# Desk robot arm kit with hand controller

**Who and why**
- Secondary schools and hobby clubs want pupils to build a robot and drive it at once, without programming.
- The kit makes a small desk robot arm with a gripper, and a hand controller. The robot copies the controller live.

**What it must do**
- Four motions: turn, shoulder, elbow, grip. No wrist is needed.
- Turn at least 70° to each side.
- Pick up a foam block or small toy, 10 to 50 mm wide and up to 30 g, from the table. It must do so 220 mm ahead of the turning axis, anywhere in the front 90°.
- Follow the hand at 100°/s or more.
- Let the user's fingers feel when the gripper holds something.
- The controller stays where it is left, and moves with less than 1 N at the fingers.

**Where it stands**
- Indoors, free on a school desk, without clamps. It must not tip over in use.
- The fixed base of each unit fits a 300 x 300 mm patch.
- The kit weighs at most 1.5 kg without its adapter, and no loose piece is longer than 250 mm, for cheap parcels.

**Power**
- A stock 6 V, 30 W mains adapter with a 5.5 x 2.1 mm plug. No mains voltage in the kit.

**Building and repair**
- Pupils build it with hand tools and never solder.
- Motors and position sensors can be replaced from ordinary hobby suppliers.
- The working parts stay in view. The robot should look friendly.

**Business**
- 400 kits a year.
- Shop price about $250, so parts and shop work may cost $110 at most.
- Processes and suppliers are open.

The designer's answer:

## What the block on the table asks

The hardest pose is a block on the table, well ahead of the base. I choose a shoulder 75 mm high, a 110 mm upper arm, and 192 mm from elbow to the middle of the jaw pads. With the arm leaning 54° and the head 48° nose down, the pads stand about 10 mm above the table and 248 mm ahead of the turning axis.

The load cases use estimated masses: 205 g for the head, centred 75 mm ahead of the elbow, 60 g for the upper arm, and the 30 g block.

- Head about the elbow, level: 0.205 x 9.81 x 0.075 + 0.03 x 9.81 x 0.192 = 0.21 N m.
- Grip: with friction of 0.3 on two pads, 0.29 / (2 x 0.3) = 0.5 N a side.

## Main choices

| Question | Chosen | Alternative | Why it loses |
|---|---|---|---|
| Elbow motor | on the turntable, through a parallelogram | on the elbow | the shoulder would carry the head's moment and the motor: 0.25 + 0.21 + 0.04 = 0.50 N m, against 0.30 rated |
| Stand | two crossed legs, and on the robot two side feet, under a narrow deck | one plate over the same feet | 233 x 164 mm of sheet, and it still needs feet for a servo that hangs 28 mm down |
| Staying upright | wide feet and motion limits | ballast | it spends the parcel's mass |
| Gripper motor | gear motor with measured current | fourth hobby servo | a three-wire servo doesn't report its force, which the fingers must feel |
| Controller | the robot's own frame with potentiometers | joysticks | no arm to copy; the shared frame lets 21 of 40 cut shapes serve both units |
| Making the plates | laser-cut sheet | moulding | at an assumed $3,000 a mould, 40 x 3,000 / 400 = $300 a kit in the first year, against an aim of $110 |

## Three servos kept low

All three arm motors are standard hobby servos: 0.59 N m at stall, about 0.30 N m rated.

- **Base.** The servo hangs behind the crossing of the legs. Its 29-tooth gear drives 32 teeth at module 1.75, so ±90° becomes ±81.6°. Starting the outstretched arm at 400°/s² takes about 0.010 kg m² x 7 rad/s² = 0.07 N m; 0.28 N m is rated. The turntable runs on a greased 45 mm acetal washer, round a 5 mm brass sleeve.
- **Shoulder.** The parallelogram keeps the head's moment off this servo. At its limit, 54° past the drawn 6°, it carries 0.235 x 9.81 x 0.095 + 0.06 x 9.81 x 0.048 = 0.25 N m. The servo's own bearing holds one arm plate; a screw through an upright holds the other.
- **Elbow.** A 22.5 mm crank and an equal tail on the forearm make the ratio 1:1, so the servo sees 0.21 N m. At stall, the forearm lever's neck, 15.4 x 3 mm, carries 6 x 590 / (3 x 15.4²) = 5 MPa, not counting the notch at its sharp corner.

The firmware holds shoulder and elbow to 120°/s and the base to 135°/s, and starts and stops all three at 400°/s².

## Jaws that report their grip

One gear motor turns a 14-tooth pinion against the root of one jaw, a sector of a 21-tooth gear, and the two roots mesh. At a holding current of 0.25 A the jaws share 0.35 x 0.25 / 0.7 x 1.5 x 0.85 = 0.16 N m. On an 86 mm lever that is 0.9 N a side, against the 0.5 N needed.

On the controller, fingers can't be asked to push back through a 224:1 gearbox. The finger rings therefore turn freely, and a Hall sensor reads them. A fork on the motor keeps pace without touching, with 12° free on each side. When the jaws grip, it presses on the ring with the same motor current.

## A controller that doesn't sag

The controller's head asks about 150 N mm at its crank when level. A torsion spring gives 110 N mm there, and a second spring balances the shoulder. Wave washers add enough friction to hold the rest: about 53 N mm at the elbow against 45 left over. Moving it then takes (53 + 45) / 143 = 0.7 N at the rings.

## Sheet, and what it asks of the shapes

| Pieces | Material | Process | What it asks |
|---|---|---|---|
| Legs, side feet, decks, base gear, turntable, cheeks, uprights, arm plates, webs, side blocks, head plates, risers, pinions, jaws, most ring layers | 5.6 mm cast acrylic, fluorescent pink | laser; pivots and threads drilled or tapped | flat shapes, tabs, T-slots for nuts; slots 0.25 mm over |
| Covers, middle ring | 4.5 mm clear cast acrylic | laser; covers tapped | threads through the face |
| Forearms, links, gear plates, adapters, bridges, spacer discs, base sensor gear, Hall sensor's prop | 3 mm clear cast acrylic | laser | holes used as cut |
| Eye carrier; feedback fork | white 3 mm; black 5.6 mm cast acrylic | laser; fork drilled | flat outline |
| Thrust washer, servo gear, sensor horn and crank, grip sensor gear | acetal, 1 to 4 mm | laser; some tapped or drilled | flatted bores with crush ribs in the three sensor pieces |
| Balance springs | music wire, 1.1 and 1.5 mm | wound | a leg for the cheek's slit |
| Boards | FR4 | etched and soldered | keyed sockets |

Clear and bright sheet also keeps the gears in view. Splines can't be cut well by laser, so the robot's horns and crank are bought ready moulded. Servos, gear motors, potentiometers, sleeves and screws are stock. The price aim leaves no rolling bearings in the arm's pins: they are M3 screws in 3.2 mm holes.

## Leads that follow the arm

The heads' leads are tied to waisted tabs on head, web and turntable, with a loop at each joint. The robot's shoulder and elbow servo leads run through two ties and a high loop; the base servo's lead joins them at the second tie. The controller's leads meet on a junction board, and one nine-core cable joins the units. Sensors and gear motors have keyed plugs. With three servos stalled and both gear motors at their limit, the supply gives 3 x 1.2 + 2 x 0.45 = 4.5 A of its 5 A.

## Building it, and getting back in

Base servo, legs, side feet and board go on the deck first. The turntable is built aside, then set on its washer and held by a lock nut. The forearm follows. The gripper is built upside down from its cover, so that the gear plate shuts everything in, and four wing nuts clamp it to the forearm. Undoing them frees the head for service. Eyes and leads come last.

## Check against the brief

- Turn 70° each way: met, ±80°.
- Pick up at 220 mm over the front 90°: met by geometry. The pads come down to the table at 248 mm, and do so over the whole front 90°. With the arm leaning 44° and the head 54° nose down, they stand 221 mm ahead and 10 mm up. The elbow's limit of 48° counts from the drawn pose, which is already 8.5° nose down, so the head may go to 48 + 8.5 = 56.5°.
- 10 to 50 mm wide, 30 g: to be tested. The jaws open far enough, but at 50 mm each pad stands 14° off parallel, so smooth blocks may slip. If they do, the pads need a rubber facing.
- 100°/s: met at shoulder and elbow, 120°/s, at the base, 135°/s, and at the jaws, 184°/s unloaded. The base needs its higher limit: 60° of the hand command 80° of the robot, so 120°/s there would follow a hand at only 90°/s, and a hand at 100°/s asks for 100 x 80 / 60 = 133°/s.
- Grip felt in the fingers: to be tested.
- Controller stays put, under 1 N: to be tested; 0.7 N estimated.
- No tipping: to be tested. On the legs alone, the arm stretched out level to the side would bring the centre of mass about 2 mm outside the feet. The robot therefore has a side foot on each side, 115 mm out. With arm and head level and the block in the jaws, I estimate that turntable, upper arm, head and block make 0.21 x 14 + 0.06 x 71 + 0.205 x 201 + 0.03 x 318 = 58 kg mm about the turning axis, and the base 0.26 x 40 = 10 kg mm behind it. With 0.77 kg in all, the centre of mass stands (58 - 10) / 0.77 = 62 mm ahead, where the feet reach 91 mm, or at most 58 / 0.77 = 75 mm to the side, where they reach 115 mm. The least in hand is 0.77 x 9.81 x 0.029 = 0.22 N m, against 0.13 N m when all three axes start or stop together. A fault in the firmware's ramps or a pupil's push could still tip the arm onto a hand. That stays open: a servo's 0.59 N m at stall exceeds what is in hand, so longer legs and side feet must be worked out. The controller has no side feet, and its stability isn't shown: it needs a sum with the arm stretched out and 0.7 N pressing down on the rings.
- 300 mm patch: met, 233 mm wide and about 250 mm deep with the lead loop.
- Longest piece 250 mm: met, 226 mm for a leg; the cable between the units is coiled.
- 1.5 kg: met by estimate, 1.18 to 1.34 kg; to be weighed.
- 6 V, 30 W: met, 27 W for the motors at worst. The board's 5.5 x 2.1 mm socket takes the adapter's plug, and mains voltage stays outside the kit.
- Hand tools, no soldering: met for the build, as potentiometers, Hall sensor and gear motors come with their leads soldered on. The eye carrier is glued. The magnets come already bonded into the thumb ring: two loose ones can badly injure a child who swallows them. That bond is still to be tested with pulls and drops, before any kit is sold.
- Hobby-shop motors and sensors: met for servos. Gear motors, potentiometers and the Hall sensor are missed for pupils, as new ones need their leads soldered on; the leads must get push-on contacts. Glue would tie the Hall sensor to its cover for good. Instead it sits in a slot there, between a nylon lid under the thumb ring and a prop that stands on the gear plate. With the gear plate off, prop and sensor come out, and a shop's linear Hall sensor of the same flat case and range can take its place.
- Parts in view, friendly look: met, with clear plates and two wiggle eyes.
- $110: not costed; parts and shop work must be priced at 400 kits a year before release. Cut sheet, stock drives and shared shapes serve it.

Weak spots:

- There is no brake, so without power only gear friction holds the arm. Whether it holds 0.25 N m is still to be measured; if not, the robot needs balance springs too.
- Gear play of 0.25 mm at a 28 mm radius is about 2 mm at the jaws.
- The controller turns only ±60°, which the board scales to ±80°.
- The forearm has a sharp inner corner in a brittle sheet. It must be given a radius, which isn't in the model yet.
- About 300 screws, nuts and washers make a long build.

design.py (build123d, millimetres) builds the pieces and their assembly, and ends with product, the parts list, where each made piece names the folder of its shop programs. Part 1 of 3:

FILE: design.py
"""MimicArm: a desk robot arm of laser-cut acrylic, and the hand controller that it copies."""

import math
from collections import defaultdict
from functools import cache

from build123d import *


# Each unit has its origin on the table under its base axis, and looks along -y.

# ---- Sheets and fits
PINK = 5.6  # cast acrylic, 0.22 inch
CLEAR = 4.5  # cast acrylic, 0.177 inch
THIN = 3
HORN = 4  # white acetal
WASHER = 0.5
GAUGE = 0.2  # sheets are bought sorted to this much over or under; slots, sleeves and screw lengths leave room for it
PLAY = 0.25  # of a laser-cut slot
RIB, RIB_BITE = 0.5, 0.04  # crush ribs take the play out of a flatted bore
END_FLOAT, BASE_FLOAT, SPRING_GAP = 0.15, 0.05, 0.7  # a pivot's lock nut is set to leave it free, or its wave washer pressed to this height
LEAD_IN = 0.5
HOLE = 3.2  # M3: cut in the thinner sheets; drilled in the pink one, where it is a pivot or locates a piece
CUT_HOLE = 4  # M3 and No. 6-32 that only clamp: the narrowest that the laser cuts in the pink sheet
TAPPED = 3  # M3
NUT_FLATS, NUT_HIGH = 5.5, 2.4  # ISO 4032 M3
NUT_PLAY = 0.2
NUT_SEAT, NUT_SLOT = 5.4, 11.5  # from a plate's edge to its captive nut, and to the end of the screw's slot
SPACER_D, SPACER = 6, 7
SLEEVE_D, SHIM_D = 5, 8  # clamped sleeves are the journals of base, jaws and rings
JOURNAL = SLEEVE_D + 0.2
PRESSURE_ANGLE, BACKLASH = 20, 0.25

# ---- Standard-size servo, from the top of its flanges; the shaft end is +y
SERVO_LONG, SERVO_WIDE, SERVO_END = 40.4, 19.6, 10.2
SERVO_BELOW, SERVO_ABOVE, SERVO_FLANGE = 28, 7, 2.5
SERVO_MID = SERVO_END - SERVO_LONG / 2
SERVO_HOLES = (10, 48.6)
SERVO_WINDOW = (SERVO_WIDE + 0.4, SERVO_LONG + 0.4)
SERVO_SEAT = 9  # where the horn sits
SERVO_LEAD = 3  # above the bottom of the case
SPLINE_D, SPLINE_ROOT, SPLINE_TEETH, SPLINE_LONG = 5.8, 5.2, 24, 2.8
SPLINE_PLAY, SPLINE_LEAD = 0.05, 0.3
HORN_SCREW, HORN_SCREW_RIM = 8, 7
WHEEL_D, WHEEL_HUB, WHEEL_HIGH, WHEEL_DISC = 19, 8.5, 4, 1.4  # the servo's round horn, which carries the base's drive gear
WHEEL_SCREW, WHEEL_SCREWS = 2, [(7, 0), (-7, 0)]
CASE_SCREWS, CASE_RECESS = (15, 35), 1.7
SERVO_SCREWS = [(x * SERVO_HOLES[0] / 2, SERVO_MID + y * SERVO_HOLES[1] / 2) for x in (-1, 1) for y in (-1, 1)]
CASE_CORNERS = [(x * CASE_SCREWS[0] / 2, SERVO_MID + y * CASE_SCREWS[1] / 2) for x in (-1, 1) for y in (-1, 1)]

# ---- 24 mm potentiometer, from its mounting face; the terminals are at +y
POT_D, POT_BOSS, POT_DEEP = 24, 3, 12
POT_BUSH, POT_BUSH_LONG, POT_NUT = 8, 7, 2  # M8 x 0.75
POT_SHAFT, POT_FLAT, POT_LONG = 6.35, 5.5, 22.5  # 1/4 inch
POT_SEAT = SERVO_SEAT + THIN  # where the flat begins; at mid-travel the flat faces the terminals
POT_LUG, POT_WAFER, POT_TAB = 9.5, 1.8, 3
POT_TERMINAL_R, POT_TERMINAL_Z, POT_TERMINAL_ANGLES = 14.5, -9, (60, 90, 120)
POT_TILT, SHAFT_BORE = 20, 6.5
FLAT_AHEAD = 25  # horn and crank turn the flats this far toward the terminals, so that the head meets the table before a potentiometer its stop
COLLAR_D, COLLAR_LONG, SET_SCREW_D, SET_SCREW = 12.7, 7.1, 4.8, 4  # 1/4 inch collar, No. 10-32

# ---- Right-angle gear motor, from its upper face; the motor lies toward +y
MOTOR_WIDE, MOTOR_HIGH, MOTOR_NOSE, MOTOR_BOX, MOTOR_TAIL = 22.5, 18.6, 11, 26, 54
MOTOR_SHAFT, MOTOR_FLATS = 7, 5
MOTOR_THREAD = 11  # in the shaft's end
MOTOR_HOLE_X, MOTOR_HOLE_Y = 8.7, 20.5
MOTOR_TAB_X, MOTOR_TAB_Z = 4, -15

# ---- Legs and deck
LEG_CROSS = 23  # behind the base axis
LEG_FRONT, LEG_REAR, LEG_TIP, LEG_LEVEL = 162, 64, 9, 57
LEG_HIGH = SERVO_BELOW + 0.5
LEG_SCREWS = (49, -52)
LEG_NOTCH, LEG_NOTCH_D = 147, 4
LEG_ANGLES = (-45, -135)
SIDE_ROOT, SIDE_LEVEL, SIDE_TIP, SIDE_TIP_HIGH, SIDE_ARCH = 12, 50, 115, 16, 10  # the robot's side feet, outward from where the legs cross; the link cable passes under the arch
SIDE_SCREWS = (25, 37)  # their heads stay outside the base gear
DECK_SCREWS = [(s * math.cos(math.radians(a)), LEG_CROSS + s * math.sin(math.radians(a))) for a in LEG_ANGLES for s in LEG_SCREWS]
DECK_WIDE, DECK_FRONT, DECK_REAR, DECK_CORNER = 84, -22.5, 127.5, 10
DECK_TOP = LEG_HIGH + PINK
BASE_MODULE, BASE_TEETH, DRIVE_TEETH = 1.75, 32, 29
DRIVE_Y = BASE_MODULE * (BASE_TEETH + DRIVE_TEETH) / 2
THRUST_D, THRUST, BASE_SLEEVE = 45, 1, 12  # greased
DISC_D = 45

# ---- Board
BOARD_X, BOARD_Y, BOARD_THICK = (-29, 42), (61, 117.5), 1.6
BOARD_HOLES = [(28.5, 65.5), (27.5, 113), (-24.5, 80.5), (-24.5, 113)]
BOARD_NOTCH = WHEEL_D / 2 + 1  # clears the round horn
BOARD_TOP = DECK_TOP + SPACER + BOARD_THICK
PITCH, PIN, PIN_HOLE, HEADER_HIGH, PLUG_HIGH = 2.54, 0.64, 1.0, 2.5, 14  # 0.1 inch pin headers
SERVO_HEADERS = [(-20, 86.5 + k * 3.6) for k in range(3)]
PH_PITCH, PH_PIN, PH_HOLE, PH_ROW = 2, 0.5, 0.75, 0.55  # JST PH: shrouded and keyed; the pins stand off the middle
PH_END, PH_DEEP, PH_HIGH, PH_WALL, PH_FLOOR, PH_MATED = 1.95, 4.5, 6, 0.5, 1.15, 8
BOARD_SOCKETS = {"jaw motor": ((-19, 98.5), 2), "jaw sensor": ((-19, 104.5), 3), "link": ((-8, 113.5), 9)}
JACK_AT, JACK_PINS, JACK_HOLE = (16, 104.3), [(0, 0), (0, 6), (-4.7, 3)], 1.6  # 5.5 x 2.1 barrel socket
JACK_WIDE, JACK_Y, JACK_HIGH = 9, (-0.7, 13.7), 11

# ---- The controller's junction board, parts down on the base adapter's rear screws
JUNCTION_X, JUNCTION_Y, JUNCTION_ROW = (-32, 32), (-5, 13), 9
JUNCTION_HOLES = [(side * SERVO_HOLES[0] / 2, 0) for side in (-1, 1)]
JUNCTION_AT = DRIVE_Y - SERVO_MID + SERVO_HOLES[1] / 2
JUNCTION_FACE = LEG_HIGH - THIN - SPACER - BOARD_THICK
JUNCTION_SOCKETS = {**{key: ((-25 + 9.5 * k, JUNCTION_ROW), 3) for k, key in enumerate(("elbow", "base", "shoulder", "fork", "ring"))}, "motor": ((22, JUNCTION_ROW), 2), "link": ((-20, 0), 9)}
JUNCTION_TIE, JUNCTION_TIE_SPAN, JUNCTION_TIE_HOLE = 25, 5, 2.8
JUNCTION_TIE_HOLES = [(JUNCTION_TIE + side * JUNCTION_TIE_SPAN / 2, 0) for side in (-1, 1)]

# ---- Turntable, cheeks and upright
TABLE_UNDER = DECK_TOP + THRUST + PINK + THIN
TABLE_TOP = TABLE_UNDER + PINK
TABLE_X, TABLE_Y = (-45, 37), (-25.5, 30)
TABLE_CUT, TABLE_ROUND = (10, 16), 5  # the rear corners pass the base potentiometer's collar
GEAR_SCREWS = [(-15.5, 0), (11.5, 13.5), (11.5, -13.5)]
STOP_SCREW, HAND_SWING = GEAR_SCREWS[1], 60  # longer in the controller: its tip runs in a slot of the deck and ends the swing
FOOT_SCREWS, CHEEK_TABS, UPRIGHT_TABS, FOOT_TAB = (-5.5, 10.5), (-16, 2.5), (-16, 21), 7
SHOULDER_Y, SHOULDER_Z = -16, 75
CHEEK_FRONT, CHEEK_TOP, CHEEK_CHIN, CHEEK_RIDGE, CHEEK_HEEL = -54.5, 88.5, 63.5, 1.5, 53
UPRIGHT_TOP, UPRIGHT_RIDGE, UPRIGHT_KNEE, UPRIGHT_TAIL = 85.5, -12, 1, 63
ADAPTER = (22, 56)

# ---- The controller's balance springs: music wire, each round its potentiometer's shaft in the cheek's window
# The head asks 150 N mm of the crank when level, and 260 N mm x sin(lean) of the shoulder.
# The elbow's spring gives 110 N mm and 0.8 more a degree; the shoulder's is held at both ends, and gives up to 4.6 N mm a degree either way from near upright.
# That leaves 45 and 30 N mm at most in the range that the robot copies; a light wave washer on each axis holds 53 and 35 with the potentiometer's drag.
ELBOW_WIRE, ELBOW_COIL, ELBOW_TURNS, ELBOW_WOUND = 1.1, 16.5, 6, 146  # wire, mean diameter, whole turns, degrees wound up when level
SHOULDER_WIRE, SHOULDER_COIL, SHOULDER_TURNS, SHOULDER_SLACK = 1.5, 16.5, 3, 2  # the last: degrees of lean at which it is slack
COIL_GAP, COIL_RUN, COIL_BEND, COIL_STUB = 0.02, 1, 1.5, 3.3  # between turns; straight after the coil; bend radius in wires; into crank or horn
SLIT_AT, SLIT_WIDE, SLIT_DEEP = SERVO_WINDOW[1] / 2 - SERVO_MID, 2.2, 4  # in the window's front end, for the fixed leg
ELBOW_HELD, SHOULDER_HELD = 3.5, 2  # how far each leg lies in that slit; the elbow's draws back as it bends under its preload
CRANK_EYE, HORN_EYE = 3, SHOULDER_WIRE + 0.1
BRAKE_D, BRAKE, BRAKE_WASHER = 14, 4.5, (11.5, 8.5)  # each spring's arbor; a wave washer of six turns, seated on the potentiometer's nut, presses on the elbow's
BRAKE_GAP = POT_SEAT - THIN - POT_NUT - BRAKE

# ---- Upper arm and parallelogram
MIDDLE, ARM_GAP = 1.5, 21  # the arm's middle plane, and the room between its plates
ARM, ARM_WIDE = 110, 19
WEB_MID, WEB_LONG, WEB_TAB = 67.5, 41, 9
WEB_OVAL, WEB_OVAL_AT, WEB_NUT_SEAT, WEB_NUT_SLOT = (13, 7), 14, 3.1, 9
HORN_LONG, HORN_HUB, HORN_TIP = 39.5, 8.5, 3.5
HORN_SCREWS = [(0, HORN_LONG), (-3.5, 12.5), (3.5, 12.5)]
CRANK, CRANK_HUB, CRANK_TIP, CRANK_SPACER = 22.5, 6.5, 4.5, 4
LINK_WIDE, STOP_AT, STOP_AHEAD = 12.5, 26, 2.5
ARM_RIGHT = MIDDLE + ARM_GAP / 2  # each plate's face toward -x
ARM_LEFT = MIDDLE - ARM_GAP / 2 - PINK
UPRIGHT_X = ARM_LEFT + PINK + WASHER
FOREARM_RIGHT = ARM_RIGHT + PINK + WASHER
FOREARM_LEFT = ARM_LEFT - WASHER - THIN
LINK_X = FOREARM_LEFT - WASHER - THIN
CRANK_X = LINK_X - CRANK_SPACER - HORN
CHEEK_RIGHT = ARM_RIGHT + HORN + SERVO_SEAT
CHEEK_LEFT = CRANK_X - SERVO_SEAT
UPRIGHTS = (CHEEK_LEFT, UPRIGHT_X, CHEEK_RIGHT)
UPRIGHT_SCREWS, ACCESS = [(UPRIGHT_X + PINK / 2, y) for y in FOOT_SCREWS], 6.5

# ---- Head, from the elbow axis in the arm's middle plane
HEAD_WIDE, HEAD_FRONT, HEAD_REAR, HEAD_UNDER = 60, -103, -22, 2
BLOCK_UNDER = HEAD_UNDER + PINK
COVER_UNDER = 23
COVER_TOP = COVER_UNDER + CLEAR
FLOOR_TOP = COVER_UNDER - SPACER
FLOOR_UNDER = FLOOR_TOP - THIN
BLOCK_Y, BLOCK_SCREWS = (-58.5, -37.5), (-52.5, -42.5)
BLOCK_MID = (BLOCK_UNDER + COVER_UNDER) / 2
FOREARM_HUB, FOREARM_RIDGE, FOREARM_THROAT, TAIL_HUB = 8, -6, -14, 6.5
CLAMPS = [(side * 25.5, y) for side in (1, -1) for y in (-61, -35)]
CLAMP_LONG = 35
POSTS = [(side * x, y) for side in (1, -1) for x, y in ((15.5, -71.5), (13, -28.5))]  # spacers between gear plate and cover
JAW_MODULE, JAW_TEETH, PINION_TEETH, SENSOR_TEETH = 1.5, 21, 14, 13
SENSOR_CLOCK = -4  # teeth that the sensor gear is meshed round: its potentiometer is near mid-travel with the jaws half open
MOTOR_Y = -82
MOTOR_SCREWS = [(side * MOTOR_HOLE_X, MOTOR_Y + MOTOR_HOLE_Y) for side in (1, -1)]
GEAR_SPACER = 3.6  # lifts the sensor gear over the motor's screws, and shuts it in under the cover
SENSOR_Y = MOTOR_Y + JAW_MODULE * (PINION_TEETH + SENSOR_TEETH) / 2
JAW_SPAN = JAW_MODULE * JAW_TEETH
JAW_RIGHT = 10.5
JAW_LEFT = JAW_RIGHT - JAW_SPAN
JAW_Y = MOTOR_Y - math.sqrt((JAW_MODULE * (JAW_TEETH + PINION_TEETH) / 2) ** 2 - JAW_RIGHT**2)
JAW_LONG, JAW_PAD, JAW_GAP = 91, 10, 8
LOBE = 14.5
BRIDGE, BRIDGE_SCREW, BRIDGE_BORE = (26, 32), 12, 17
BRIDGE_SCREWS = [(0, side * BRIDGE_SCREW) for side in (1, -1)]
RING_BORE, RING_WALL = 23.5, 3
THUMB_RING, FINGER_RING, FINGER_OVAL = 36.5, 41.5, 3.5
RING_SCREWS, RING_LUG = [(-6, -24.5), (6, -24.5), (0, -61)], 4
RING_EAR, RING_EAR_X = (4, 7), RING_BORE / 2 + RING_WALL + 0.5
FORK_TIP, FORK_WIDE, FORK_ANGLE, FORK_CROTCH = (29, -33.5), 8, 30, -17
FORK_FREE = 12  # degrees of free travel that this leaves from each ear to its prong
FORK_HOLES = [(side * 20.5, -18.5) for side in (1, -1)]
MAGNET_D, MAGNET, MAGNET_R, MAGNET_SPREAD = 4, 2, 6.5, 64  # under the thumb ring, north and south down
MAGNET_SUNK = 0.5  # they are bonded to the floors of their holes, so that their field changes evenly and stays in the sensor's range
MAGNET_HOLE, MAGNET_DEEP, GRIP = MAGNET_D + 0.1, MAGNET + MAGNET_SUNK, 38
HALL, HALL_LEGS, HALL_SLOT = (4, 3, 1.5), 7, (4.1, 4.6)  # in the cover, under the magnets' path
LID_D, PROP_WIDE = 18, 10  # the lid lies between cover and thumb ring; the prop stands on the gear plate and keeps the sensor up against it
EYES_X, EYES_Y, EYES_Z, EYE_SPAN, EYE_LOBE = -1.5, -87, 46.5, 34, 17.3
EYE_D, EYE_BACK, EYE_DOME, PUPIL_D = 30, 0.6, 4.5, 20
EYE_FOOT, EYE_TAB, EYE_LEG = 21.5, (-26, -21.5), (21.5, 28)

ROBOT_POSE, HAND_POSE = (1, 6, 8.5), (0, 5.5, -1)
RING_TURN, FORK_TURN = -2.4, 2
HAND_PLACE = Location((-264, -84.5, 0), (0, 0, 35.7))

# ---- Leads
WIRE, TIE_BAND, TIE_LOOP, TIE_HEAD = 1.2, 1.2, 3.7, 4
THIN_WIRE, LINK_CABLE = 0.8, 5  # to the heads and sensors; nine cores in a sheath between the units
CLIP_BORE, CLIP_WALL, CLIP_WIDE, CLIP_REACH = 4.8, 0.8, 8, 8  # P-clips under the decks squeeze that sheath
TIE_TAB, TIE_WAIST, TIE_NOTCH, TIE_END = 7, 5, 3, 4  # waisted tabs on head, web and turntable take a tie round the leads
HEAD_TIE, WEB_TIE, TABLE_TIE = -12, WEB_MID + WEB_LONG / 2 + 4.5, (20, 35)

# ---- What the board's firmware allows the free-standing robot
# The robot's centre of mass with 30 g in the jaws stays 29 mm inside the feet (0.22 N m) at any swing, even with arm and head level; all three axes starting or stopping at once use 0.13 N m of that.
# The firmware also keeps shoulder and elbow within the parallelogram's fold of each other, and the jaws above the table.
ROBOT_SWING, ROBOT_LEAN = 80, (-46, 54)
TOP_SPEED, RAMP = 120, 400  # degrees a second, and a second squared, on base, shoulder and elbow; the base may reach 135, since it turns further than the hand


UP, DOWN = (Align.CENTER, Align.CENTER, Align.MIN), (Align.CENTER, Align.CENTER, Align.MAX)


def polar(radius, degrees):
    return radius * math.cos(math.radians(degrees)), radius * math.sin(math.radians(degrees))


def mesh(turn, teeth, toward, other_teeth):
    """How far a gear is turned to mesh with one that is turned by turn, and from which it lies in the direction toward."""
    return toward + 180 - (180 - (toward - turn) * teeth % 360) / other_teeth


# ======================================================================== outlines that several pieces share


@cache
def gear_outline(module, teeth, turn=0, between=(0, 360)):
    """Involute teeth, the first at the angle turn; only those between two angles are cut, the rest is root circle."""
    pitch = module * teeth / 2
    base, tip, root = pitch * math.cos(math.radians(PRESSURE_ANGLE)), pitch + module, pitch - 1.25 * module
    foot = max(base, root)

    def involute(radius):
        angle = math.acos(base / radius)
        return math.tan(angle) - angle

    def flank(radius, middle, side):
        half = (math.pi * module - BACKLASH) / (4 * pitch) + involute(pitch) - involute(max(radius, base))
        return polar(radius, middle + side * math.degrees(half))

    middles = sorted(between[0] + (turn + k * 360 / teeth - between[0]) % 360 for k in range(teeth))
    middles = [m for m in middles if m <= between[1]]
    with BuildSketch() as gear:
        with BuildLine():
            for middle, following in zip(middles, middles[1:] + [middles[0] + 360]):
                for side in (-1, 1):
                    if foot > root:
                        Line(flank(root, middle, side), flank(foot, middle, side))
                    ThreePointArc(*(flank(r, middle, side) for r in (foot, (foot + tip) / 2, tip)))
                ThreePointArc(flank(tip, middle, -1), polar(tip, middle), flank(tip, middle, 1))
                ThreePointArc(flank(root, middle, 1), polar(root, (middle + following) / 2), flank(root, following, -1))
        make_face()
    return gear.sketch


@cache
def spline_outline(play=0.0):
    """24-tooth servo spline."""
    with BuildSketch() as spline:
        Polygon(*(polar(((SPLINE_D, SPLINE_ROOT)[k % 2] + play) / 2, k * 180 / SPLINE_TEETH) for k in range(2 * SPLINE_TEETH)), align=None)
    return spline.sketch


@cache
def flatted_outline(play=0.0):
    """1/4 inch potentiometer shaft with its flat toward -y."""
    with BuildSketch() as shaft:
        Circle((POT_SHAFT + play) / 2)
        with Locations((0, POT_SHAFT / 2 - POT_FLAT - play / 2)):
            Rectangle(POT_SHAFT + 1, POT_SHAFT, align=(Align.CENTER, Align.MAX), mode=Mode.SUBTRACT)
    return shaft.sketch


@cache
def flatted_bore():
    """A push fit on that shaft: two ribs bear on the ends of its flat, and one opposite."""
    flat = POT_SHAFT / 2 - POT_FLAT
    with BuildSketch() as bore:
        add(flatted_outline(PLAY))
        with Locations((0, POT_SHAFT / 2 + RIB - RIB_BITE), *((side * 1.6, flat - RIB + RIB_BITE) for side in (-1, 1))):
            Circle(RIB, mode=Mode.SUBTRACT)
    return bore.sketch


@cache
def two_flats_outline(play=0.0):
    """7 mm gear motor shaft, 5 across its flats."""
    with BuildSketch() as shaft:
        Circle((MOTOR_SHAFT + play) / 2)
        Rectangle(MOTOR_SHAFT + 1, MOTOR_FLATS + play, mode=Mode.INTERSECT)
    return shaft.sketch


@cache
def nut_slot(seat=NUT_SEAT, deep=NUT_SLOT):
    """The cross-shaped slot of a captive M3 nut, from an edge at the origin toward +y."""
    with BuildSketch() as slot:
        Rectangle(HOLE, deep, align=(Align.CENTER, Align.MIN))
        with Locations((0, seat)):
            Rectangle(NUT_FLATS + NUT_PLAY, NUT_HIGH + NUT_PLAY, align=(Align.CENTER, Align.MIN))
    return slot.sketch


@cache
def tab(wide):
    """A tab with lead-ins, from an edge at the origin toward -y."""
    with BuildSketch() as lug:
        Rectangle(wide, PINK - 2 * PLAY, align=(Align.CENTER, Align.MAX))
        chamfer(lug.vertices().group_by(Axis.Y)[0], LEAD_IN)
    return lug.sketch


@cache
def tie_tab(root):
    """A tab along +y with its waist at the origin, from so far back."""
    with BuildSketch() as lug:
        with Locations((0, TIE_END)):
            RectangleRounded(TIE_TAB, TIE_END + root + 1, LEAD_IN, align=(Align.CENTER, Align.MAX))
        with GridLocations(TIE_WAIST + TIE_NOTCH, 0, 2, 1):
            Circle(TIE_NOTCH / 2, mode=Mode.SUBTRACT)
    return lug.sketch


@cache
def lever_outline(hub, long, tip):
    """Two circles and their tangents, along +y."""
    lean = math.degrees(math.asin((hub - tip) / long))
    (a, b), (c, d) = polar(hub, lean), polar(tip, lean)
    with BuildSketch() as lever:
        with BuildLine():
            ThreePointArc((-a, b), (0, -hub), (a, b))
            Line((a, b), (c, long + d))
            ThreePointArc((c, long + d), (0, long + tip), (-c, long + d))
            Line((-c, long + d), (-a, b))
        make_face()
    return lever.sketch


@cache
def servo_seat():
    """Window of a standard-size servo about its shaft; the flange screws lie in notches that open into it."""
    with BuildSketch() as seat:
        with Locations((0, SERVO_MID)):
            RectangleRounded(*SERVO_WINDOW, 0.5)
            with GridLocations(SERVO_HOLES[0], 0, 2, 1):
                SlotCenterToCenter(SERVO_HOLES[1], HOLE, rotation=90)
    return seat.sketch


@cache
def pot_seat():
    """Bush hole of a 24 mm potentiometer, and a hole for its lug on either side."""
    with BuildSketch() as seat:
        Circle((POT_BUSH + PLAY) / 2)
        with Locations((POT_LUG, 0), (-POT_LUG, 0)):
            Circle(1.5)
    return seat.sketch


# ======================================================================== base


def leg(slot_from_top):
    notch_z = LEG_TIP + (LEG_HIGH - LEG_TIP) * (LEG_FRONT - LEG_NOTCH) / (LEG_FRONT - LEG_LEVEL) - 1.3
    mouth, half = (LEG_HIGH, (PINK + PLAY) / 2) if slot_from_top else (0, (PINK + PLAY) / 2)
    with BuildPart() as part:
        with BuildSketch() as outline:
            Polygon((-LEG_REAR, 0), (LEG_FRONT, 0), (LEG_FRONT, LEG_TIP), (LEG_LEVEL, LEG_HIGH), (-LEG_REAR, LEG_HIGH), align=None)
            with Locations((0, mouth)):
                Rectangle(2 * half, LEG_HIGH, mode=Mode.SUBTRACT)
            chamfer([v for v in outline.vertices() if abs(v.X) < PINK and abs(v.Y - mouth) < 0.01], LEAD_IN)
            with Locations(*((s, LEG_HIGH) for s in LEG_SCREWS)):
                add(nut_slot(), rotation=180, mode=Mode.SUBTRACT)
            with Locations((LEG_NOTCH, notch_z)):
                Circle(LEG_NOTCH_D / 2, mode=Mode.SUBTRACT)
        extrude(amount=PINK)
    return part.part


def make_lower_leg():
    return leg(slot_from_top=True)


def make_upper_leg():
    return leg(slot_from_top=False)


def make_side_foot():
    """Carries the robot when its arm reaches out to the side."""
    with BuildPart() as part:
        with BuildSketch():
            Polygon((SIDE_ROOT, SIDE_ARCH), (SIDE_TIP - 20, SIDE_ARCH), (SIDE_TIP - 12, 0), (SIDE_TIP, 0), (SIDE_TIP, SIDE_TIP_HIGH), (SIDE_LEVEL, LEG_HIGH), (SIDE_ROOT, LEG_HIGH), align=None)
            with Locations(*((s, LEG_HIGH) for s in SIDE_SCREWS)):
                add(nut_slot(), rotation=180, mode=Mode.SUBTRACT)
        extrude(amount=PINK)
    return part.part


def deck(rear, rear_corner, more_holes, swing=0):
    with BuildPart() as part:
        with BuildSketch() as outline:
            with Locations((0, DECK_FRONT)):
                Rectangle(DECK_WIDE, rear - DECK_FRONT, align=(Align.CENTER, Align.MIN))
            fillet(outline.vertices().group_by(Axis.Y)[-1], rear_corner)
            fillet(outline.vertices().group_by(Axis.Y)[0], DECK_CORNER)
            Circle(JOURNAL / 2, mode=Mode.SUBTRACT)
            with Locations(*DECK_SCREWS, *more_holes):
                Circle(CUT_HOLE / 2, mode=Mode.SUBTRACT)
            with Locations((0, DRIVE_Y)):
                add(servo_seat(), rotation=180, mode=Mode.SUBTRACT)
            if swing:  # the stop screw's slot
                radius, middle = math.hypot(*STOP_SCREW), math.degrees(math.atan2(STOP_SCREW[1], STOP_SCREW[0]))
                half = swing - math.degrees((CUT_HOLE - TAPPED) / 2 / radius)
                with BuildLine(mode=Mode.PRIVATE):
                    way = CenterArc((0, 0), radius, middle - half, 2 * half)
                SlotArc(way, CUT_HOLE, mode=Mode.SUBTRACT)
        extrude(amount=PINK)
    return part.part


def make_robot_deck():
    return deck(DECK_REAR, DECK_CORNER, [*BOARD_HOLES, *((side * s, LEG_CROSS) for side in (1, -1) for s in SIDE_SCREWS)])


def make_controller_deck():
    return deck(DRIVE_Y + DECK_WIDE / 2, DECK_WIDE / 2 - 4, [BOARD_HOLES[2]], HAND_SWING)


def make_thrust_washer():
    with BuildPart() as part:
        with BuildSketch():
            Circle(THRUST_D / 2)
            Circle(JOURNAL / 2, mode=Mode.SUBTRACT)
            with Locations(STOP_SCREW):
                Circle(CUT_HOLE / 2, mode=Mode.SUBTRACT)
        extrude(amount=THRUST)
    return part.part


def make_base_gear():
    with BuildPart() as part:
        with BuildSketch():
            add(gear_outline(BASE_MODULE, BASE_TEETH, 90))
            Circle(JOURNAL / 2, mode=Mode.SUBTRACT)
            with Locations(*GEAR_SCREWS):  # the turntable's screws end here
                Circle(TAPPED / 2, mode=Mode.SUBTRACT)
            with Locations(*UPRIGHT_SCREWS):  # a driver reaches the upright's screws
                Circle(ACCESS / 2, mode=Mode.SUBTRACT)
        extrude(amount=PINK)
    return part.part


def make_spacer_disc():
    with BuildPart() as part:
        with BuildSketch():
            Circle(DISC_D / 2)
            with Locations((0, 0), *GEAR_SCREWS):
                Circle(HOLE / 2, mode=Mode.SUBTRACT)
            with Locations(*UPRIGHT_SCREWS):  # room for the upright's screw heads
                Circle(ACCESS / 2, mode=Mode.SUBTRACT)
        extrude(amount=THIN)
    return part.part


def make_servo_gear():
    with BuildPart() as part:
        with BuildSketch():
            add(gear_outline(BASE_MODULE, DRIVE_TEETH))
            Circle((WHEEL_HUB + 0.1) / 2, mode=Mode.SUBTRACT)
            with Locations(*WHEEL_SCREWS):
                Circle(WHEEL_SCREW / 2, mode=Mode.SUBTRACT)
        extrude(amount=THIN)
    return part.part


def make_base_sensor_gear():
    with BuildPart() as part:
        with BuildSketch():
            add(gear_outline(BASE_MODULE, DRIVE_TEETH))
            add(flatted_bore(), mode=Mode.SUBTRACT)
        extrude(amount=THIN)
    return part.part


def pins(count, pitch, at=(0, 0)):
    return [(at[0] + (k - (count - 1) / 2) * pitch, at[1]) for k in range(count)]


def socket_pins(sockets):
    return [pin for at, count in sockets.values() for pin in pins(count, PH_PITCH, at)]


def make_board():
    with BuildPart() as part:
        with BuildSketch():
            with Locations((sum(BOARD_X) / 2, sum(BOARD_Y) / 2)):
                Rectangle(BOARD_X[1] - BOARD_X[0], BOARD_Y[1] - BOARD_Y[0])
            with Locations((0, DRIVE_Y)):
                Circle(BOARD_NOTCH, mode=Mode.SUBTRACT)
            with Locations(*BOARD_HOLES):
                Circle(HOLE / 2, mode=Mode.SUBTRACT)
            with Locations(*(pin for at in SERVO_HEADERS for pin in pins(3, PITCH, at))):
                Circle(PIN_HOLE / 2, mode=Mode.SUBTRACT)
            with Locations(*socket_pins(BOARD_SOCKETS)):
                Circle(PH_HOLE / 2, mode=Mode.SUBTRACT)
            with Locations(JACK_AT), Locations(*JACK_PINS):
                Circle(JACK_HOLE / 2, mode=Mode.SUBTRACT)
        extrude(amount=BOARD_THICK)
    return part.part


def make_junction_board():
    with BuildPart() as part:
        with BuildSketch():
            with Locations((JUNCTION_X[0], JUNCTION_Y[0])):
                Rectangle(JUNCTION_X[1] - JUNCTION_X[0], JUNCTION_Y[1] - JUNCTION_Y[0], align=Align.MIN)
            with Locations(*JUNCTION_HOLES):
                Circle(HOLE / 2, mode=Mode.SUBTRACT)
            with Locations(*JUNCTION_TIE_HOLES):
                Circle(JUNCTION_TIE_HOLE / 2, mode=Mode.SUBTRACT)
            with Locations(*socket_pins(JUNCTION_SOCKETS)):
                Circle(PH_HOLE / 2, mode=Mode.SUBTRACT)
        extrude(amount=BOARD_THICK)
    return part.part


# ======================================================================== turntable


def make_turntable():
    (left, right), (front, rear) = TABLE_X, TABLE_Y
    with BuildPart() as part:
        with BuildSketch() as outline:
            Polygon((left, front), (right, front), (right, rear), (left + TABLE_CUT[0], rear), (left, rear - TABLE_CUT[1]), align=None)
            fillet(outline.vertices().group_by(Axis.Y)[-1].sort_by(Axis.X)[-1], TABLE_ROUND)
            fillet(outline.vertices().group_by(Axis.Y)[0], 0.5)
            with Locations(TABLE_TIE):
                add(tie_tab(TABLE_TIE[1] - rear))
            with Locations((0, 0), *GEAR_SCREWS, *((x + PINK / 2, y) for x in UPRIGHTS for y in FOOT_SCREWS)):
                Circle(CUT_HOLE / 2, mode=Mode.SUBTRACT)
            with Locations(*((x + PINK / 2, y) for x in UPRIGHTS for y in (UPRIGHT_TABS if x == UPRIGHT_X else CHEEK_TABS))):
                Rectangle(PINK + PLAY, FOOT_TAB + PLAY, mode=Mode.SUBTRACT)
        extrude(amount=PINK)
    return part.part


def make_cheek():
    with BuildPart() as part:
        with BuildSketch() as outline:
            Polygon((TABLE_Y[0], TABLE_TOP), (TABLE_Y[1], TABLE_TOP), (TABLE_Y[1], CHEEK_HEEL), (CHEEK_RIDGE, CHEEK_TOP), (CHEEK_FRONT, CHEEK_TOP), (CHEEK_FRONT, CHEEK_CHIN), align=None)
            fillet([v for v in outline.vertices() if v.Y > TABLE_TOP + 1], 1)
            with Locations(*((y, TABLE_TOP) for y in CHEEK_TABS)):
                add(tab(FOOT_TAB))
            with Locations(*((y, TABLE_TOP) for y in FOOT_SCREWS)):
                add(nut_slot(), mode=Mode.SUBTRACT)
            with Locations((SHOULDER_Y, SHOULDER_Z)):
                add(servo_seat(), rotation=-90, mode=Mode.SUBTRACT)
            with Locations((SHOULDER_Y - SLIT_AT, SHOULDER_Z)):  # holds a balance spring's leg
                Rectangle(2 * SLIT_DEEP, SLIT_WIDE, mode=Mode.SUBTRACT)
        extrude(amount=PINK)
    return part.part


def make_upright():
    with BuildPart() as part:
        with BuildSketch() as outline:
            Polygon((TABLE_Y[0], TABLE_TOP), (TABLE_Y[1], TABLE_TOP), (TABLE_Y[1], UPRIGHT_TAIL), (UPRIGHT_KNEE, UPRIGHT_TAIL), (UPRIGHT_RIDGE, UPRIGHT_TOP), (TABLE_Y[0], UPRIGHT_TOP), align=None)
            fillet([v for v in outline.vertices() if v.Y > TABLE_TOP + 1], 6)
            with Locations(*((y, TABLE_TOP) for y in UPRIGHT_TABS)):
                add(tab(FOOT_TAB))
            with Locations(*((y, TABLE_TOP) for y in FOOT_SCREWS)):
                add(nut_slot(), mode=Mode.SUBTRACT)
            with Locations((SHOULDER_Y, SHOULDER_Z)):
                Circle(HOLE / 2, mode=Mode.SUBTRACT)
        extrude(amount=PINK)
    return part.part


def make_pot_adapter():
    """Takes a potentiometer to the holes of a standard-size servo."""
    with BuildPart() as part:
        with BuildSketch():
            with Locations((0, SERVO_MID)):
                RectangleRounded(*ADAPTER, 6)
            Circle(POT_LUG + 3.5)
            add(pot_seat(), rotation=POT_TILT, mode=Mode.SUBTRACT)
            with Locations(*SERVO_SCREWS):
                Circle(HOLE / 2, mode=Mode.SUBTRACT)
        extrude(amount=THIN)
    return part.part


# ======================================================================== upper arm


def arm_plate(shoulder_hole, more_holes):
    with BuildPart() as part:
        with BuildSketch():
            with Locations((0, ARM / 2)):
                RectangleRounded(ARM_WIDE, ARM + ARM_WIDE, 0.5)
            Circle(shoulder_hole / 2, mode=Mode.SUBTRACT)
            with Locations((0, ARM), *more_holes):
                Circle(HOLE / 2, mode=Mode.SUBTRACT)
            with Locations((0, WEB_MID)):
                Circle(CUT_HOLE / 2, mode=Mode.SUBTRACT)
            with Locations((0, WEB_MID)), GridLocations(0, WEB_LONG - WEB_TAB, 1, 2):
                Rectangle(PINK + PLAY, WEB_TAB + PLAY, mode=Mode.SUBTRACT)
        extrude(amount=PINK)
    return part.part


def make_driven_arm_plate():
    return arm_plate(7.5, HORN_SCREWS)


def make_idle_arm_plate():
    return arm_plate(HOLE, [])


def make_web():
    with BuildPart() as part:
        with BuildSketch():
            Rectangle(ARM_GAP, WEB_LONG)
            for side in (-1, 1):
                with Locations((side * ARM_GAP / 2, 0)):
                    add(nut_slot(WEB_NUT_SEAT, WEB_NUT_SLOT), rotation=side * 90, mode=Mode.SUBTRACT)
                    with GridLocations(0, WEB_LONG - WEB_TAB, 1, 2):
                        add(tab(WEB_TAB), rotation=side * 90)
            with Locations((0, WEB_TIE - WEB_MID)):
                add(tie_tab(WEB_TIE - WEB_MID - WEB_LONG / 2))
            with GridLocations(0, 2 * WEB_OVAL_AT, 1, 2):
                Ellipse(WEB_OVAL[0] / 2, WEB_OVAL[1] / 2, mode=Mode.SUBTRACT)
        extrude(amount=PINK)
    return part.part


def stub_radius(wire, coil):
    """How far from the axis a balance spring's moving end stands."""
    return math.hypot(coil / 2, COIL_RUN + COIL_BEND * wire)


HORN_EYE_AT, CRANK_EYE_AT = (0, stub_radius(SHOULDER_WIRE, SHOULDER_COIL)), (0, stub_radius(ELBOW_WIRE, ELBOW_COIL))


def make_sensor_horn():
    with BuildPart() as part:
        with BuildSketch():
            add(lever_outline(HORN_HUB, HORN_LONG, HORN_TIP))
            add(flatted_bore(), rotation=-FLAT_AHEAD, mode=Mode.SUBTRACT)
            with Locations(*HORN_SCREWS):
                Circle(TAPPED / 2, mode=Mode.SUBTRACT)
            with Locations(HORN_EYE_AT):  # for the balance spring
                Circle(HORN_EYE / 2, mode=Mode.SUBTRACT)
        extrude(amount=HORN)
    return part.part


def make_sensor_crank():
    with BuildPart() as part:
        with BuildSketch():
            add(lever_outline(CRANK_HUB, CRANK, CRANK_TIP))
            add(flatted_bore(), rotation=90 - FLAT_AHEAD, mode=Mode.SUBTRACT)
            with Locations((0, CRANK)):
                Circle(HOLE / 2, mode=Mode.SUBTRACT)
            with Locations(CRANK_EYE_AT):  # for the balance spring
                Circle(CRANK_EYE / 2, mode=Mode.SUBTRACT)
        extrude(amount=HORN)
    return part.part


class BalanceSpring:
    """A torsion spring round z, as fitted: a leg toward -x, the coil, and an end bent along z at the angle end. hand: 1 right, -1 left."""

    def __init__(self, wire, coil, turns, held, end, reach, hand):
        self.wire, self.radius, self.pitch, self.bend, self.hand = wire, coil / 2, wire + COIL_GAP, COIL_BEND * wire, hand
        aim = SLIT_AT + held / 2
        self.begin = -90 - math.degrees(math.asin(self.radius / aim))
        self.leg = math.sqrt(aim**2 - self.radius**2) + held / 2
        self.angle = 360 * turns + end - math.degrees(math.atan2(COIL_RUN + self.bend, self.radius)) - self.begin
        self.rise = self.pitch * self.angle / 360
        self.first, self.heading = self.on_coil(self.begin, wire / 2 + COIL_GAP)
        self.last, self.leaving = self.on_coil(self.begin + self.angle, self.first.Z + self.rise)
        self.start = self.first - self.heading * self.leg
        self.knee = self.last + self.leaving * (COIL_RUN + self.bend) + Vector(0, 0, self.bend)
        self.stub = reach + COIL_STUB - self.knee.Z
        self.tip = self.knee + Vector(0, 0, self.stub)

    def on_coil(self, angle, z):
        return Vector(*polar(self.radius, self.hand * angle), z), Vector(polar(1, self.hand * (angle + 90)))

    def make(self):
        with BuildPart() as part:
            with BuildSketch(Plane.XZ):
                with Locations((self.radius, self.first.Z + self.rise / 2)):
                    SlotCenterToCenter(self.rise, self.wire + 2 * COIL_GAP - 0.01, rotation=90)
            revolve(axis=Axis.Z)
            with BuildSketch(Plane(self.start, z_dir=self.heading)):
                Circle(self.wire / 2)
            extrude(amount=self.leg)
            with BuildLine():
                run = Line(self.last, self.last + self.leaving * COIL_RUN)
                TangentArc(run @ 1, self.knee, tangent=self.leaving)
                Line(self.knee, self.tip)
            with BuildSketch(Plane(self.last, z_dir=self.leaving)):
                Circle(self.wire / 2)
            sweep()
        return part.part


ELBOW_SPRING = BalanceSpring(ELBOW_WIRE, ELBOW_COIL, ELBOW_TURNS, ELBOW_HELD, HAND_POSE[2] - math.degrees((CRANK_EYE - ELBOW_WIRE) / 2 / CRANK_EYE_AT[1]), SERVO_SEAT, 1)
SHOULDER_SPRING = BalanceSpring(SHOULDER_WIRE, SHOULDER_COIL, SHOULDER_TURNS, SHOULDER_HELD, 90 + HAND_POSE[1], SERVO_SEAT, -1)


def make_elbow_spring():
    return ELBOW_SPRING.make()


def make_shoulder_spring():
    return SHOULDER_SPRING.make()


def make_rear_link():
    with BuildPart() as part:
        with BuildSketch():
            with Locations((0, ARM / 2)):
                RectangleRounded(LINK_WIDE, ARM + LINK_WIDE, 3)
            with Locations((0, 0), (0, ARM), (-STOP_AHEAD, STOP_AT)):
                Circle(HOLE / 2, mode=Mode.SUBTRACT)
        extrude(amount=THIN)
    return part.part


# ======================================================================== forearm and head


def forearm(tail):
    end, hub, leave = ((CRANK, 0), TAIL_HUB, 60) if tail else ((0, 0), FOREARM_HUB, 25)
    with BuildPart() as part:
        with BuildSketch():
            with BuildLine():
                back = Vector(end) + polar(hub, leave)
                under = polar(FOREARM_HUB, 210)
                Polyline(back, (FOREARM_RIDGE, COVER_UNDER), (BLOCK_Y[0], COVER_UNDER), (BLOCK_Y[0], BLOCK_UNDER), (FOREARM_THROAT, BLOCK_UNDER), under)
                RadiusArc(under, (0, -FOREARM_HUB), -FOREARM_HUB)
                if tail:
                    Line((0, -FOREARM_HUB), (CRANK, -hub))
                ThreePointArc((end[0], -hub), (end[0] + hub, 0), back)
            make_face()
            with Locations(*{(0, 0), end}, *((y, BLOCK_MID) for y in BLOCK_SCREWS)):
                Circle(HOLE / 2, mode=Mode.SUBTRACT)
        extrude(amount=THIN)
    return part.part


def make_forearm_plate():
    return forearm(tail=False)


def make_forearm_lever():
    return forearm(tail=True)


def make_side_block():
    with BuildPart() as part:
        with BuildSketch():
            with Locations((BLOCK_Y[0], BLOCK_UNDER)):
                Rectangle(BLOCK_Y[1] - BLOCK_Y[0], COVER_UNDER - BLOCK_UNDER, align=Align.MIN)
            with Locations(*((y, BLOCK_MID) for y in BLOCK_SCREWS)):
                Circle(CUT_HOLE / 2, mode=Mode.SUBTRACT)
        extrude(amount=PINK)
    return part.part


def make_head_plate():
    with BuildPart() as part:
        with BuildSketch():
            with Locations((0, HEAD_FRONT)):
                RectangleRounded(HEAD_WIDE, HEAD_REAR - HEAD_FRONT, 0.5, align=(Align.CENTER, Align.MIN))
            with Locations((0, MOTOR_Y - MOTOR_NOSE - 0.5)):  # window for the gear motor
                RectangleRounded(MOTOR_WIDE + 1, MOTOR_NOSE + MOTOR_TAIL + 2.5, 1, align=(Align.CENTER, Align.MIN), mode=Mode.SUBTRACT)
            with Locations(*CLAMPS):
                Circle(CUT_HOLE / 2, mode=Mode.SUBTRACT)
        extrude(amount=PINK)
    return part.part


@cache
def lobes():
    """The two round ends that carry the jaw pivots."""
    middle = (JAW_LEFT + JAW_RIGHT) / 2
    with BuildSketch() as front:
        with Locations((JAW_LEFT, JAW_Y - 1), (JAW_RIGHT, JAW_Y - 1)):
            Circle(LOBE)
        with Locations((middle, JAW_Y + 2)):
            Rectangle(JAW_SPAN, 25)
        with Locations((middle, JAW_Y - 17)):
            Circle(7.5, mode=Mode.SUBTRACT)
    return front.sketch


def make_gear_plate():
    """The floor of the gear case."""
    side = [(22, JAW_Y), (22, -66), (16, -62), (16, -57), (12.4, -56), (12.4, -38), (16.3, -34), (16.3, -24)]
    with BuildPart() as part:
        with BuildSketch() as outline:
            Polygon(*side, *((-x, y) for x, y in reversed(side)), align=None)
            fillet(outline.vertices().group_by(Axis.Y)[-1], 3)
            add(lobes())
            with Locations((0, HEAD_TIE)):
                add(tie_tab(HEAD_TIE - side[-1][1]))
            with Locations((JAW_LEFT, JAW_Y), (JAW_RIGHT, JAW_Y), *POSTS, *MOTOR_SCREWS):
                Circle(HOLE / 2, mode=Mode.SUBTRACT)
            with Locations((0, MOTOR_Y)):
                Circle(MOTOR_SHAFT / 2 + 0.5, mode=Mode.SUBTRACT)
            with Locations((0, SENSOR_Y)):
                Circle(POT_SHAFT / 2 + PLAY, mode=Mode.SUBTRACT)
        extrude(amount=THIN)
    return part.part


def cover(slot_at, slot):
    half, neck, step = HEAD_WIDE / 2, EYE_LEG[0] - PLAY, EYES_Y + THIN + PLAY / 2
    with BuildPart() as part:
        with BuildSketch() as outline:
            Polygon((-half, JAW_Y), (neck, JAW_Y), (neck, step), (half, step), (half, HEAD_REAR), (-half, HEAD_REAR), align=None)
            fillet(outline.vertices().group_by(Axis.Y)[-1], 10)
            add(lobes())
            with Locations((JAW_LEFT, JAW_Y), (JAW_RIGHT, JAW_Y), *POSTS):
                Circle(HOLE / 2, mode=Mode.SUBTRACT)
            with Locations(*CLAMPS):
                Circle(CUT_HOLE / 2, mode=Mode.SUBTRACT)
            with Locations((0, MOTOR_Y)):  # room for the pinion's screw
                Circle(4.5, mode=Mode.SUBTRACT)
            with Locations((0, SENSOR_Y)):  # a socket reaches the potentiometer's nut
                Circle(BRIDGE_BORE / 2, mode=Mode.SUBTRACT)
                with Locations(*BRIDGE_SCREWS):
                    Circle(TAPPED / 2, mode=Mode.SUBTRACT)
            with Locations(slot_at):
                Rectangle(*slot, mode=Mode.SUBTRACT)
        extrude(amount=CLEAR)
    return part.part


def make_cover():
    """With a slot for the eye carrier's tab."""
    return cover((sum(EYE_TAB) / 2, EYES_Y + THIN / 2), (EYE_TAB[1] - EYE_TAB[0] + PLAY, THIN + PLAY))


def make_controller_cover():
    """With a seat for the Hall sensor"""
    return cover((JAW_LEFT, JAW_Y + MAGNET_R + (HALL_SLOT[1] - HALL[1] - 0.1) / 2), HALL_SLOT)


def make_pot_riser():
    with BuildPart() as part:
        with BuildSketch():
            SlotOverall(BRIDGE[1], BRIDGE[0], rotation=90)
            Circle(BRIDGE_BORE / 2, mode=Mode.SUBTRACT)
            SlotCenterToCenter(2 * BRIDGE_SCREW, HOLE, rotation=90, mode=Mode.SUBTRACT)
        extrude(amount=PINK)
    return part.part


def make_pot_bridge():
    with BuildPart() as part:
        with BuildSketch():
            SlotOverall(BRIDGE[1], BRIDGE[0], rotation=90)
            add(pot_seat(), mode=Mode.SUBTRACT)
            with Locations(*BRIDGE_SCREWS):
                Circle(HOLE / 2, mode=Mode.SUBTRACT)
        extrude(amount=THIN)
    return part.part


def make_pinion():
    with BuildPart() as part:
        with BuildSketch():
            add(gear_outline(JAW_MODULE, PINION_TEETH))
            add(two_flats_outline(PLAY), mode=Mode.SUBTRACT)
        extrude(amount=PINK)
    return part.part


def make_grip_sensor_gear():
    with BuildPart() as part:
        with BuildSketch():
            add(gear_outline(JAW_MODULE, SENSOR_TEETH))
            add(flatted_bore(), mode=Mode.SUBTRACT)
        extrude(amount=THIN)
    return part.part

def jaw(side):
    """side: 1 the right jaw, -1 the left one, whose teeth stand half a pitch further round."""
    tip, pad = JAW_MODULE * (JAW_TEETH / 2 + 1), (JAW_GAP - JAW_SPAN) / 2

    def at(x, y):
        return side * x, y

    with BuildPart() as part:
        with BuildSketch():
            add(gear_outline(JAW_MODULE, JAW_TEETH, 180, (-27, 208) if side > 0 else (-28, 200)))
            with BuildLine():
                heel, root = at(*polar(tip, -39)), at(*polar(tip, -97))
                Polyline(at(-14, -13), at(*polar(12, 218)), (0, 0), heel)
                ThreePointArc(heel, at(*polar(tip, -65)), root)
                ThreePointArc(root, at(7.5, -56), at(pad + JAW_PAD, -JAW_LONG))
                Polyline(at(pad + JAW_PAD, -JAW_LONG), at(pad, -JAW_LONG), at(pad, JAW_PAD - JAW_LONG))
                ThreePointArc(at(pad, JAW_PAD - JAW_LONG), at(-4, -52), at(-14, -13))
            make_face()
            Circle(JOURNAL / 2, mode=Mode.SUBTRACT)
        extrude(amount=PINK)
    return part.part


def make_right_jaw():
    return jaw(1)


def make_left_jaw():
    return jaw(-1)


def make_eye_carrier():
    left = 2 * EYES_X - EYE_LEG[1] + 2
    with BuildPart() as part:
        with BuildSketch() as outline:
            with Locations((left, COVER_TOP)):
                Rectangle(EYE_LEG[1] - left, EYES_Z - COVER_TOP, align=Align.MIN)
            with Locations((EYES_X, EYES_Z)), GridLocations(EYE_SPAN, 0, 2, 1):
                Circle(EYE_LOBE)
            with Locations((EYE_LEG[0], EYE_FOOT)):
                Rectangle(EYE_LEG[1] - EYE_LEG[0], COVER_TOP - EYE_FOOT, align=Align.MIN)
            with Locations((sum(EYE_TAB) / 2, EYE_FOOT)):
                Rectangle(EYE_TAB[1] - EYE_TAB[0], COVER_TOP - EYE_FOOT, align=(Align.CENTER, Align.MIN))
            chamfer(outline.vertices().group_by(Axis.Y)[0], LEAD_IN)
            fillet([v for v in outline.vertices() if abs(v.X - EYES_X) < 0.01 and v.Y > EYES_Z], 0.6)
        extrude(amount=THIN)
    return part.part


# ======================================================================== the controller's finger rings


MAGNETS = [polar(MAGNET_R, 90 + GRIP / 2 + side * MAGNET_SPREAD / 2) for side in (-1, 1)]
DRILL_POINT = MAGNET_HOLE / 2 / math.tan(math.radians(59))


def make_thumb_ring():
    with BuildPart() as part:
        with BuildSketch():
            add(gear_outline(JAW_MODULE, JAW_TEETH, mesh(180 + RING_TURN, JAW_TEETH, 180, JAW_TEETH), (-50, 230)))
            Polygon((-5.5, -10), (-5.5, -18), (-11.5, -27.5), (11.5, -27.5), (5.5, -18), (5.5, -10), align=None)
            with Locations((0, -THUMB_RING)):
                Circle(RING_BORE / 2 + RING_WALL)
                Circle(RING_BORE / 2, mode=Mode.SUBTRACT)
            Circle(JOURNAL / 2, mode=Mode.SUBTRACT)
        extrude(amount=PINK)
        with Locations(*MAGNETS):
            Cylinder(MAGNET_HOLE / 2, MAGNET_DEEP, align=UP, mode=Mode.SUBTRACT)
            with Locations((0, 0, MAGNET_DEEP)):
                Cone(MAGNET_HOLE / 2, 0, DRILL_POINT, align=UP, mode=Mode.SUBTRACT)
    return part.part


@cache
def finger_loop():
    """The oval ring with the lugs of its three screws."""
    (_, rear), (half, _), (_, front) = RING_SCREWS
    with BuildSketch() as loop:
        with Locations((0, -FINGER_RING)):
            SlotOverall(RING_BORE + FINGER_OVAL + 2 * RING_WALL, RING_BORE + 2 * RING_WALL, rotation=90)
        with Locations((0, rear + RING_LUG)):
            RectangleRounded(2 * (half + RING_LUG), 4 * RING_LUG, 2, align=(Align.CENTER, Align.MAX))
        with Locations((0, front - RING_LUG)):
            RectangleRounded(2 * RING_LUG, 3 * RING_LUG, 1.5, align=(Align.CENTER, Align.MIN))
        with Locations((0, -FINGER_RING)):
            SlotOverall(RING_BORE + FINGER_OVAL, RING_BORE, rotation=90, mode=Mode.SUBTRACT)
        with Locations(*RING_SCREWS):
            Circle(HOLE / 2, mode=Mode.SUBTRACT)
    return loop.sketch


def make_finger_ring():
    with BuildPart() as part:
        with BuildSketch():
            add(gear_outline(JAW_MODULE, JAW_TEETH, 180, (-40, 220)))
            Polygon((-8, -9), (-10, -22.5), (10, -22.5), (8, -9), align=None)
            add(finger_loop())
            Circle(JOURNAL / 2, mode=Mode.SUBTRACT)
        extrude(amount=PINK)
    return part.part


def make_middle_ring():
    with BuildPart() as part:
        extrude(finger_loop(), amount=CLEAR)
    return part.part


def make_lower_ring():
    with BuildPart() as part:
        with BuildSketch():
            add(finger_loop())
            with Locations((0, -FINGER_RING)), GridLocations(2 * RING_EAR_X, 0, 2, 1):
                RectangleRounded(*RING_EAR, 1)
        extrude(amount=PINK)
    return part.part


def make_sensor_prop():
    """Its tongue holds the Hall sensor up in the cover's slot."""
    with BuildPart() as part:
        with BuildSketch():
            Rectangle(PROP_WIDE, SPACER - 0.1, align=(Align.CENTER, Align.MAX))
            with Locations((0, -1)):
                Rectangle(HALL[0] - 0.1, CLEAR - HALL[2] + 1, align=(Align.CENTER, Align.MIN))
        extrude(amount=THIN)
    return part.part


def make_feedback_fork():
    """Geared to the controller's motor, it keeps pace with the finger ring without touching it; when the jaws grip, a prong presses on the ring's ear."""
    slope, across = math.tan(math.radians(FORK_ANGLE)), Vector(polar(FORK_WIDE / 2, FORK_ANGLE))
    outer, inner = Vector(FORK_TIP) + across, Vector(FORK_TIP) - across
    side = [(inner.X - (FORK_CROTCH - inner.Y) * slope, FORK_CROTCH), (inner.X, inner.Y), (outer.X, outer.Y), (outer.X + outer.Y * slope, 0)]
    with BuildPart() as part:
        with BuildSketch():
            add(gear_outline(JAW_MODULE, JAW_TEETH, 180, (20, 165)))
            Polygon(*side, *((-x, y) for x, y in reversed(side)), align=None)
            Circle(JOURNAL / 2, mode=Mode.SUBTRACT)
            with Locations(*FORK_HOLES):
                Circle(HOLE / 2, mode=Mode.SUBTRACT)
        extrude(amount=PINK)
    return part.part


# ======================================================================== bought parts

PAN_HEADS = {2: (4, 1.6), 3: (5.6, 2.4), 3.5: (7, 2.6)}  # ISO 7045


def make_pan_screw(d, length, slotted=False):
    head, high = PAN_HEADS[d]
    with BuildPart() as part:
        with BuildSketch(Plane.XZ):
            with BuildLine():
                Polyline((0.29 * head, high), (0, high), (0, -length), (0.38 * d, -length), (d / 2, 0.12 * d - length), (d / 2, 0), (head / 2, 0), (head / 2, 0.42 * high))
                RadiusArc((head / 2, 0.42 * high), (0.29 * head, high), -0.4 * head)
            make_face()
        revolve(axis=Axis.Z)
        with Locations((0, 0, high)), PolarLocations(0, 1 if slotted else 2, angular_range=180):
            Box((1.1 if slotted else 0.52) * head, 0.13 * head, (0.45 if slotted else 0.55) * high, align=DOWN, mode=Mode.SUBTRACT)
    return part.part


def make_horn_screw():
    with BuildPart() as part:
        add(make_pan_screw(3, HORN_SCREW))
        Cylinder(HORN_SCREW_RIM / 2, 0.7, align=UP)
    return part.part


def make_set_screw():
    with BuildPart() as part:
        Cylinder(SET_SCREW_D / 2, SET_SCREW, align=DOWN)
        with BuildSketch():
            RegularPolygon(1.2, 6, major_radius=False)
        extrude(amount=-2, mode=Mode.SUBTRACT)
    return part.part


def make_nut(d=3, flats=NUT_FLATS, high=NUT_HIGH, insert=0.0):
    with BuildPart() as part:
        with BuildSketch():
            RegularPolygon(flats / 2, 6, major_radius=False)
        extrude(amount=high)
        if insert:
            with Locations((0, 0, high)):
                Cone(2.6, 2.2, insert, align=UP)
        Hole(d / 2)
    return part.part


def make_wing_nut():
    with BuildPart() as part:
        Cone(3.5, 2.8, 4, align=UP)
        with BuildSketch(Plane.XZ) as wings:
            Polygon((-3, 0.6), (3, 0.6), (8, 5.5), (6, 8), (2, 4), (-2, 4), (-6, 8), (-8, 5.5), align=None)
            fillet([v for v in wings.vertices() if v.Y > 5], 1)
        extrude(amount=0.8, both=True)
        Hole(1.75)
    return part.part


def make_ring(outside, bore, high):
    with BuildPart() as part:
        Cylinder(outside / 2, high, align=UP)
        Hole(bore / 2)
    return part.part


def make_sleeve(long, bore):
    with BuildPart() as part:
        Cylinder(SLEEVE_D / 2, long, align=UP)
        chamfer(part.edges().filter_by(GeomType.CIRCLE), 0.3)
        Hole(bore / 2)
    return part.part


def make_collar():
    with BuildPart() as part:
        Cylinder(COLLAR_D / 2, COLLAR_LONG, align=UP)
        chamfer(part.edges().filter_by(GeomType.CIRCLE), 0.4)
        Hole(POT_SHAFT / 2 + 0.02)
        with Locations((0, 0, COLLAR_LONG / 2)):
            Cylinder(SET_SCREW_D / 2, COLLAR_D, rotation=(90, 0, 0), align=UP, mode=Mode.SUBTRACT)
    return part.part


def make_servo_case():
    with BuildPart() as part:
        with BuildSketch(Plane.XY.offset(-SERVO_BELOW)):
            with Locations((0, SERVO_MID)):
                RectangleRounded(SERVO_WIDE, SERVO_LONG, 1.2)
        extrude(amount=SERVO_BELOW + SERVO_ABOVE)
        chamfer(part.edges().group_by(Axis.Z)[0] + part.edges().group_by(Axis.Z)[-1], 0.5)
        for seam in (5 - SERVO_BELOW, -5):
            with BuildSketch(Plane.XY.offset(seam)):
                with Locations((0, SERVO_MID)):
                    Rectangle(SERVO_WIDE + 1, SERVO_LONG + 1)
                    RectangleRounded(SERVO_WIDE - 0.4, SERVO_LONG - 0.4, 1, mode=Mode.SUBTRACT)
            extrude(amount=0.3, mode=Mode.SUBTRACT)
        with BuildSketch():
            with Locations((0, SERVO_MID)):
                RectangleRounded(SERVO_WIDE - 1, 54.5, 2.5)
            with Locations(*SERVO_SCREWS):
                Circle(1.9, mode=Mode.SUBTRACT)
        extrude(amount=-SERVO_FLANGE)
        Cylinder(6.5, SERVO_ABOVE + 1.3, align=UP)
        Cylinder(3.8, SERVO_SEAT, align=UP, mode=Mode.SUBTRACT)
        with Locations((0, -17, SERVO_ABOVE)):  # label recess
            Box(13, 17, 0.3, align=DOWN, mode=Mode.SUBTRACT)
        with Locations((0, SERVO_END, SERVO_LEAD - SERVO_BELOW)):  # lead grommet
            Box(6, 3, 3)
        with Locations(*((x, y, -SERVO_BELOW) for x, y in CASE_CORNERS)):
            Cylinder(2.9, CASE_RECESS, align=UP, mode=Mode.SUBTRACT)
            Cylinder(1, SERVO_BELOW, align=UP, mode=Mode.SUBTRACT)
        with Locations((0, SERVO_MID, -SERVO_BELOW)):
            Cylinder(1.5, 0.3, align=UP, mode=Mode.SUBTRACT)
    return part.part


def make_servo_output():
    with BuildPart() as part:
        Cylinder(3.75, SERVO_SEAT, align=UP)
        with BuildSketch(Plane.XY.offset(SERVO_SEAT)):
            add(spline_outline())
        extrude(amount=SPLINE_LONG - SPLINE_LEAD)
        with Locations((0, 0, SERVO_SEAT + SPLINE_LONG)):
            Cone(SPLINE_ROOT / 2 - 0.05, SPLINE_ROOT / 2 - SPLINE_LEAD, SPLINE_LEAD, align=DOWN)
            Hole(1.5, 9)
    return part.part


@cache
def horn_socket():
    """What a moulded horn leaves free from z = 0 up: the 24-tooth spline behind a lead-in, and the hole of the centre screw."""
    with BuildPart() as room:
        extrude(spline_outline(SPLINE_PLAY), amount=SPLINE_LONG + 0.1)
        Cone(SPLINE_D / 2 + SPLINE_LEAD, SPLINE_D / 2 + SPLINE_PLAY, SPLINE_LEAD, align=UP)
        Cylinder(HOLE / 2, 2 * HORN, align=UP)
    return room.part
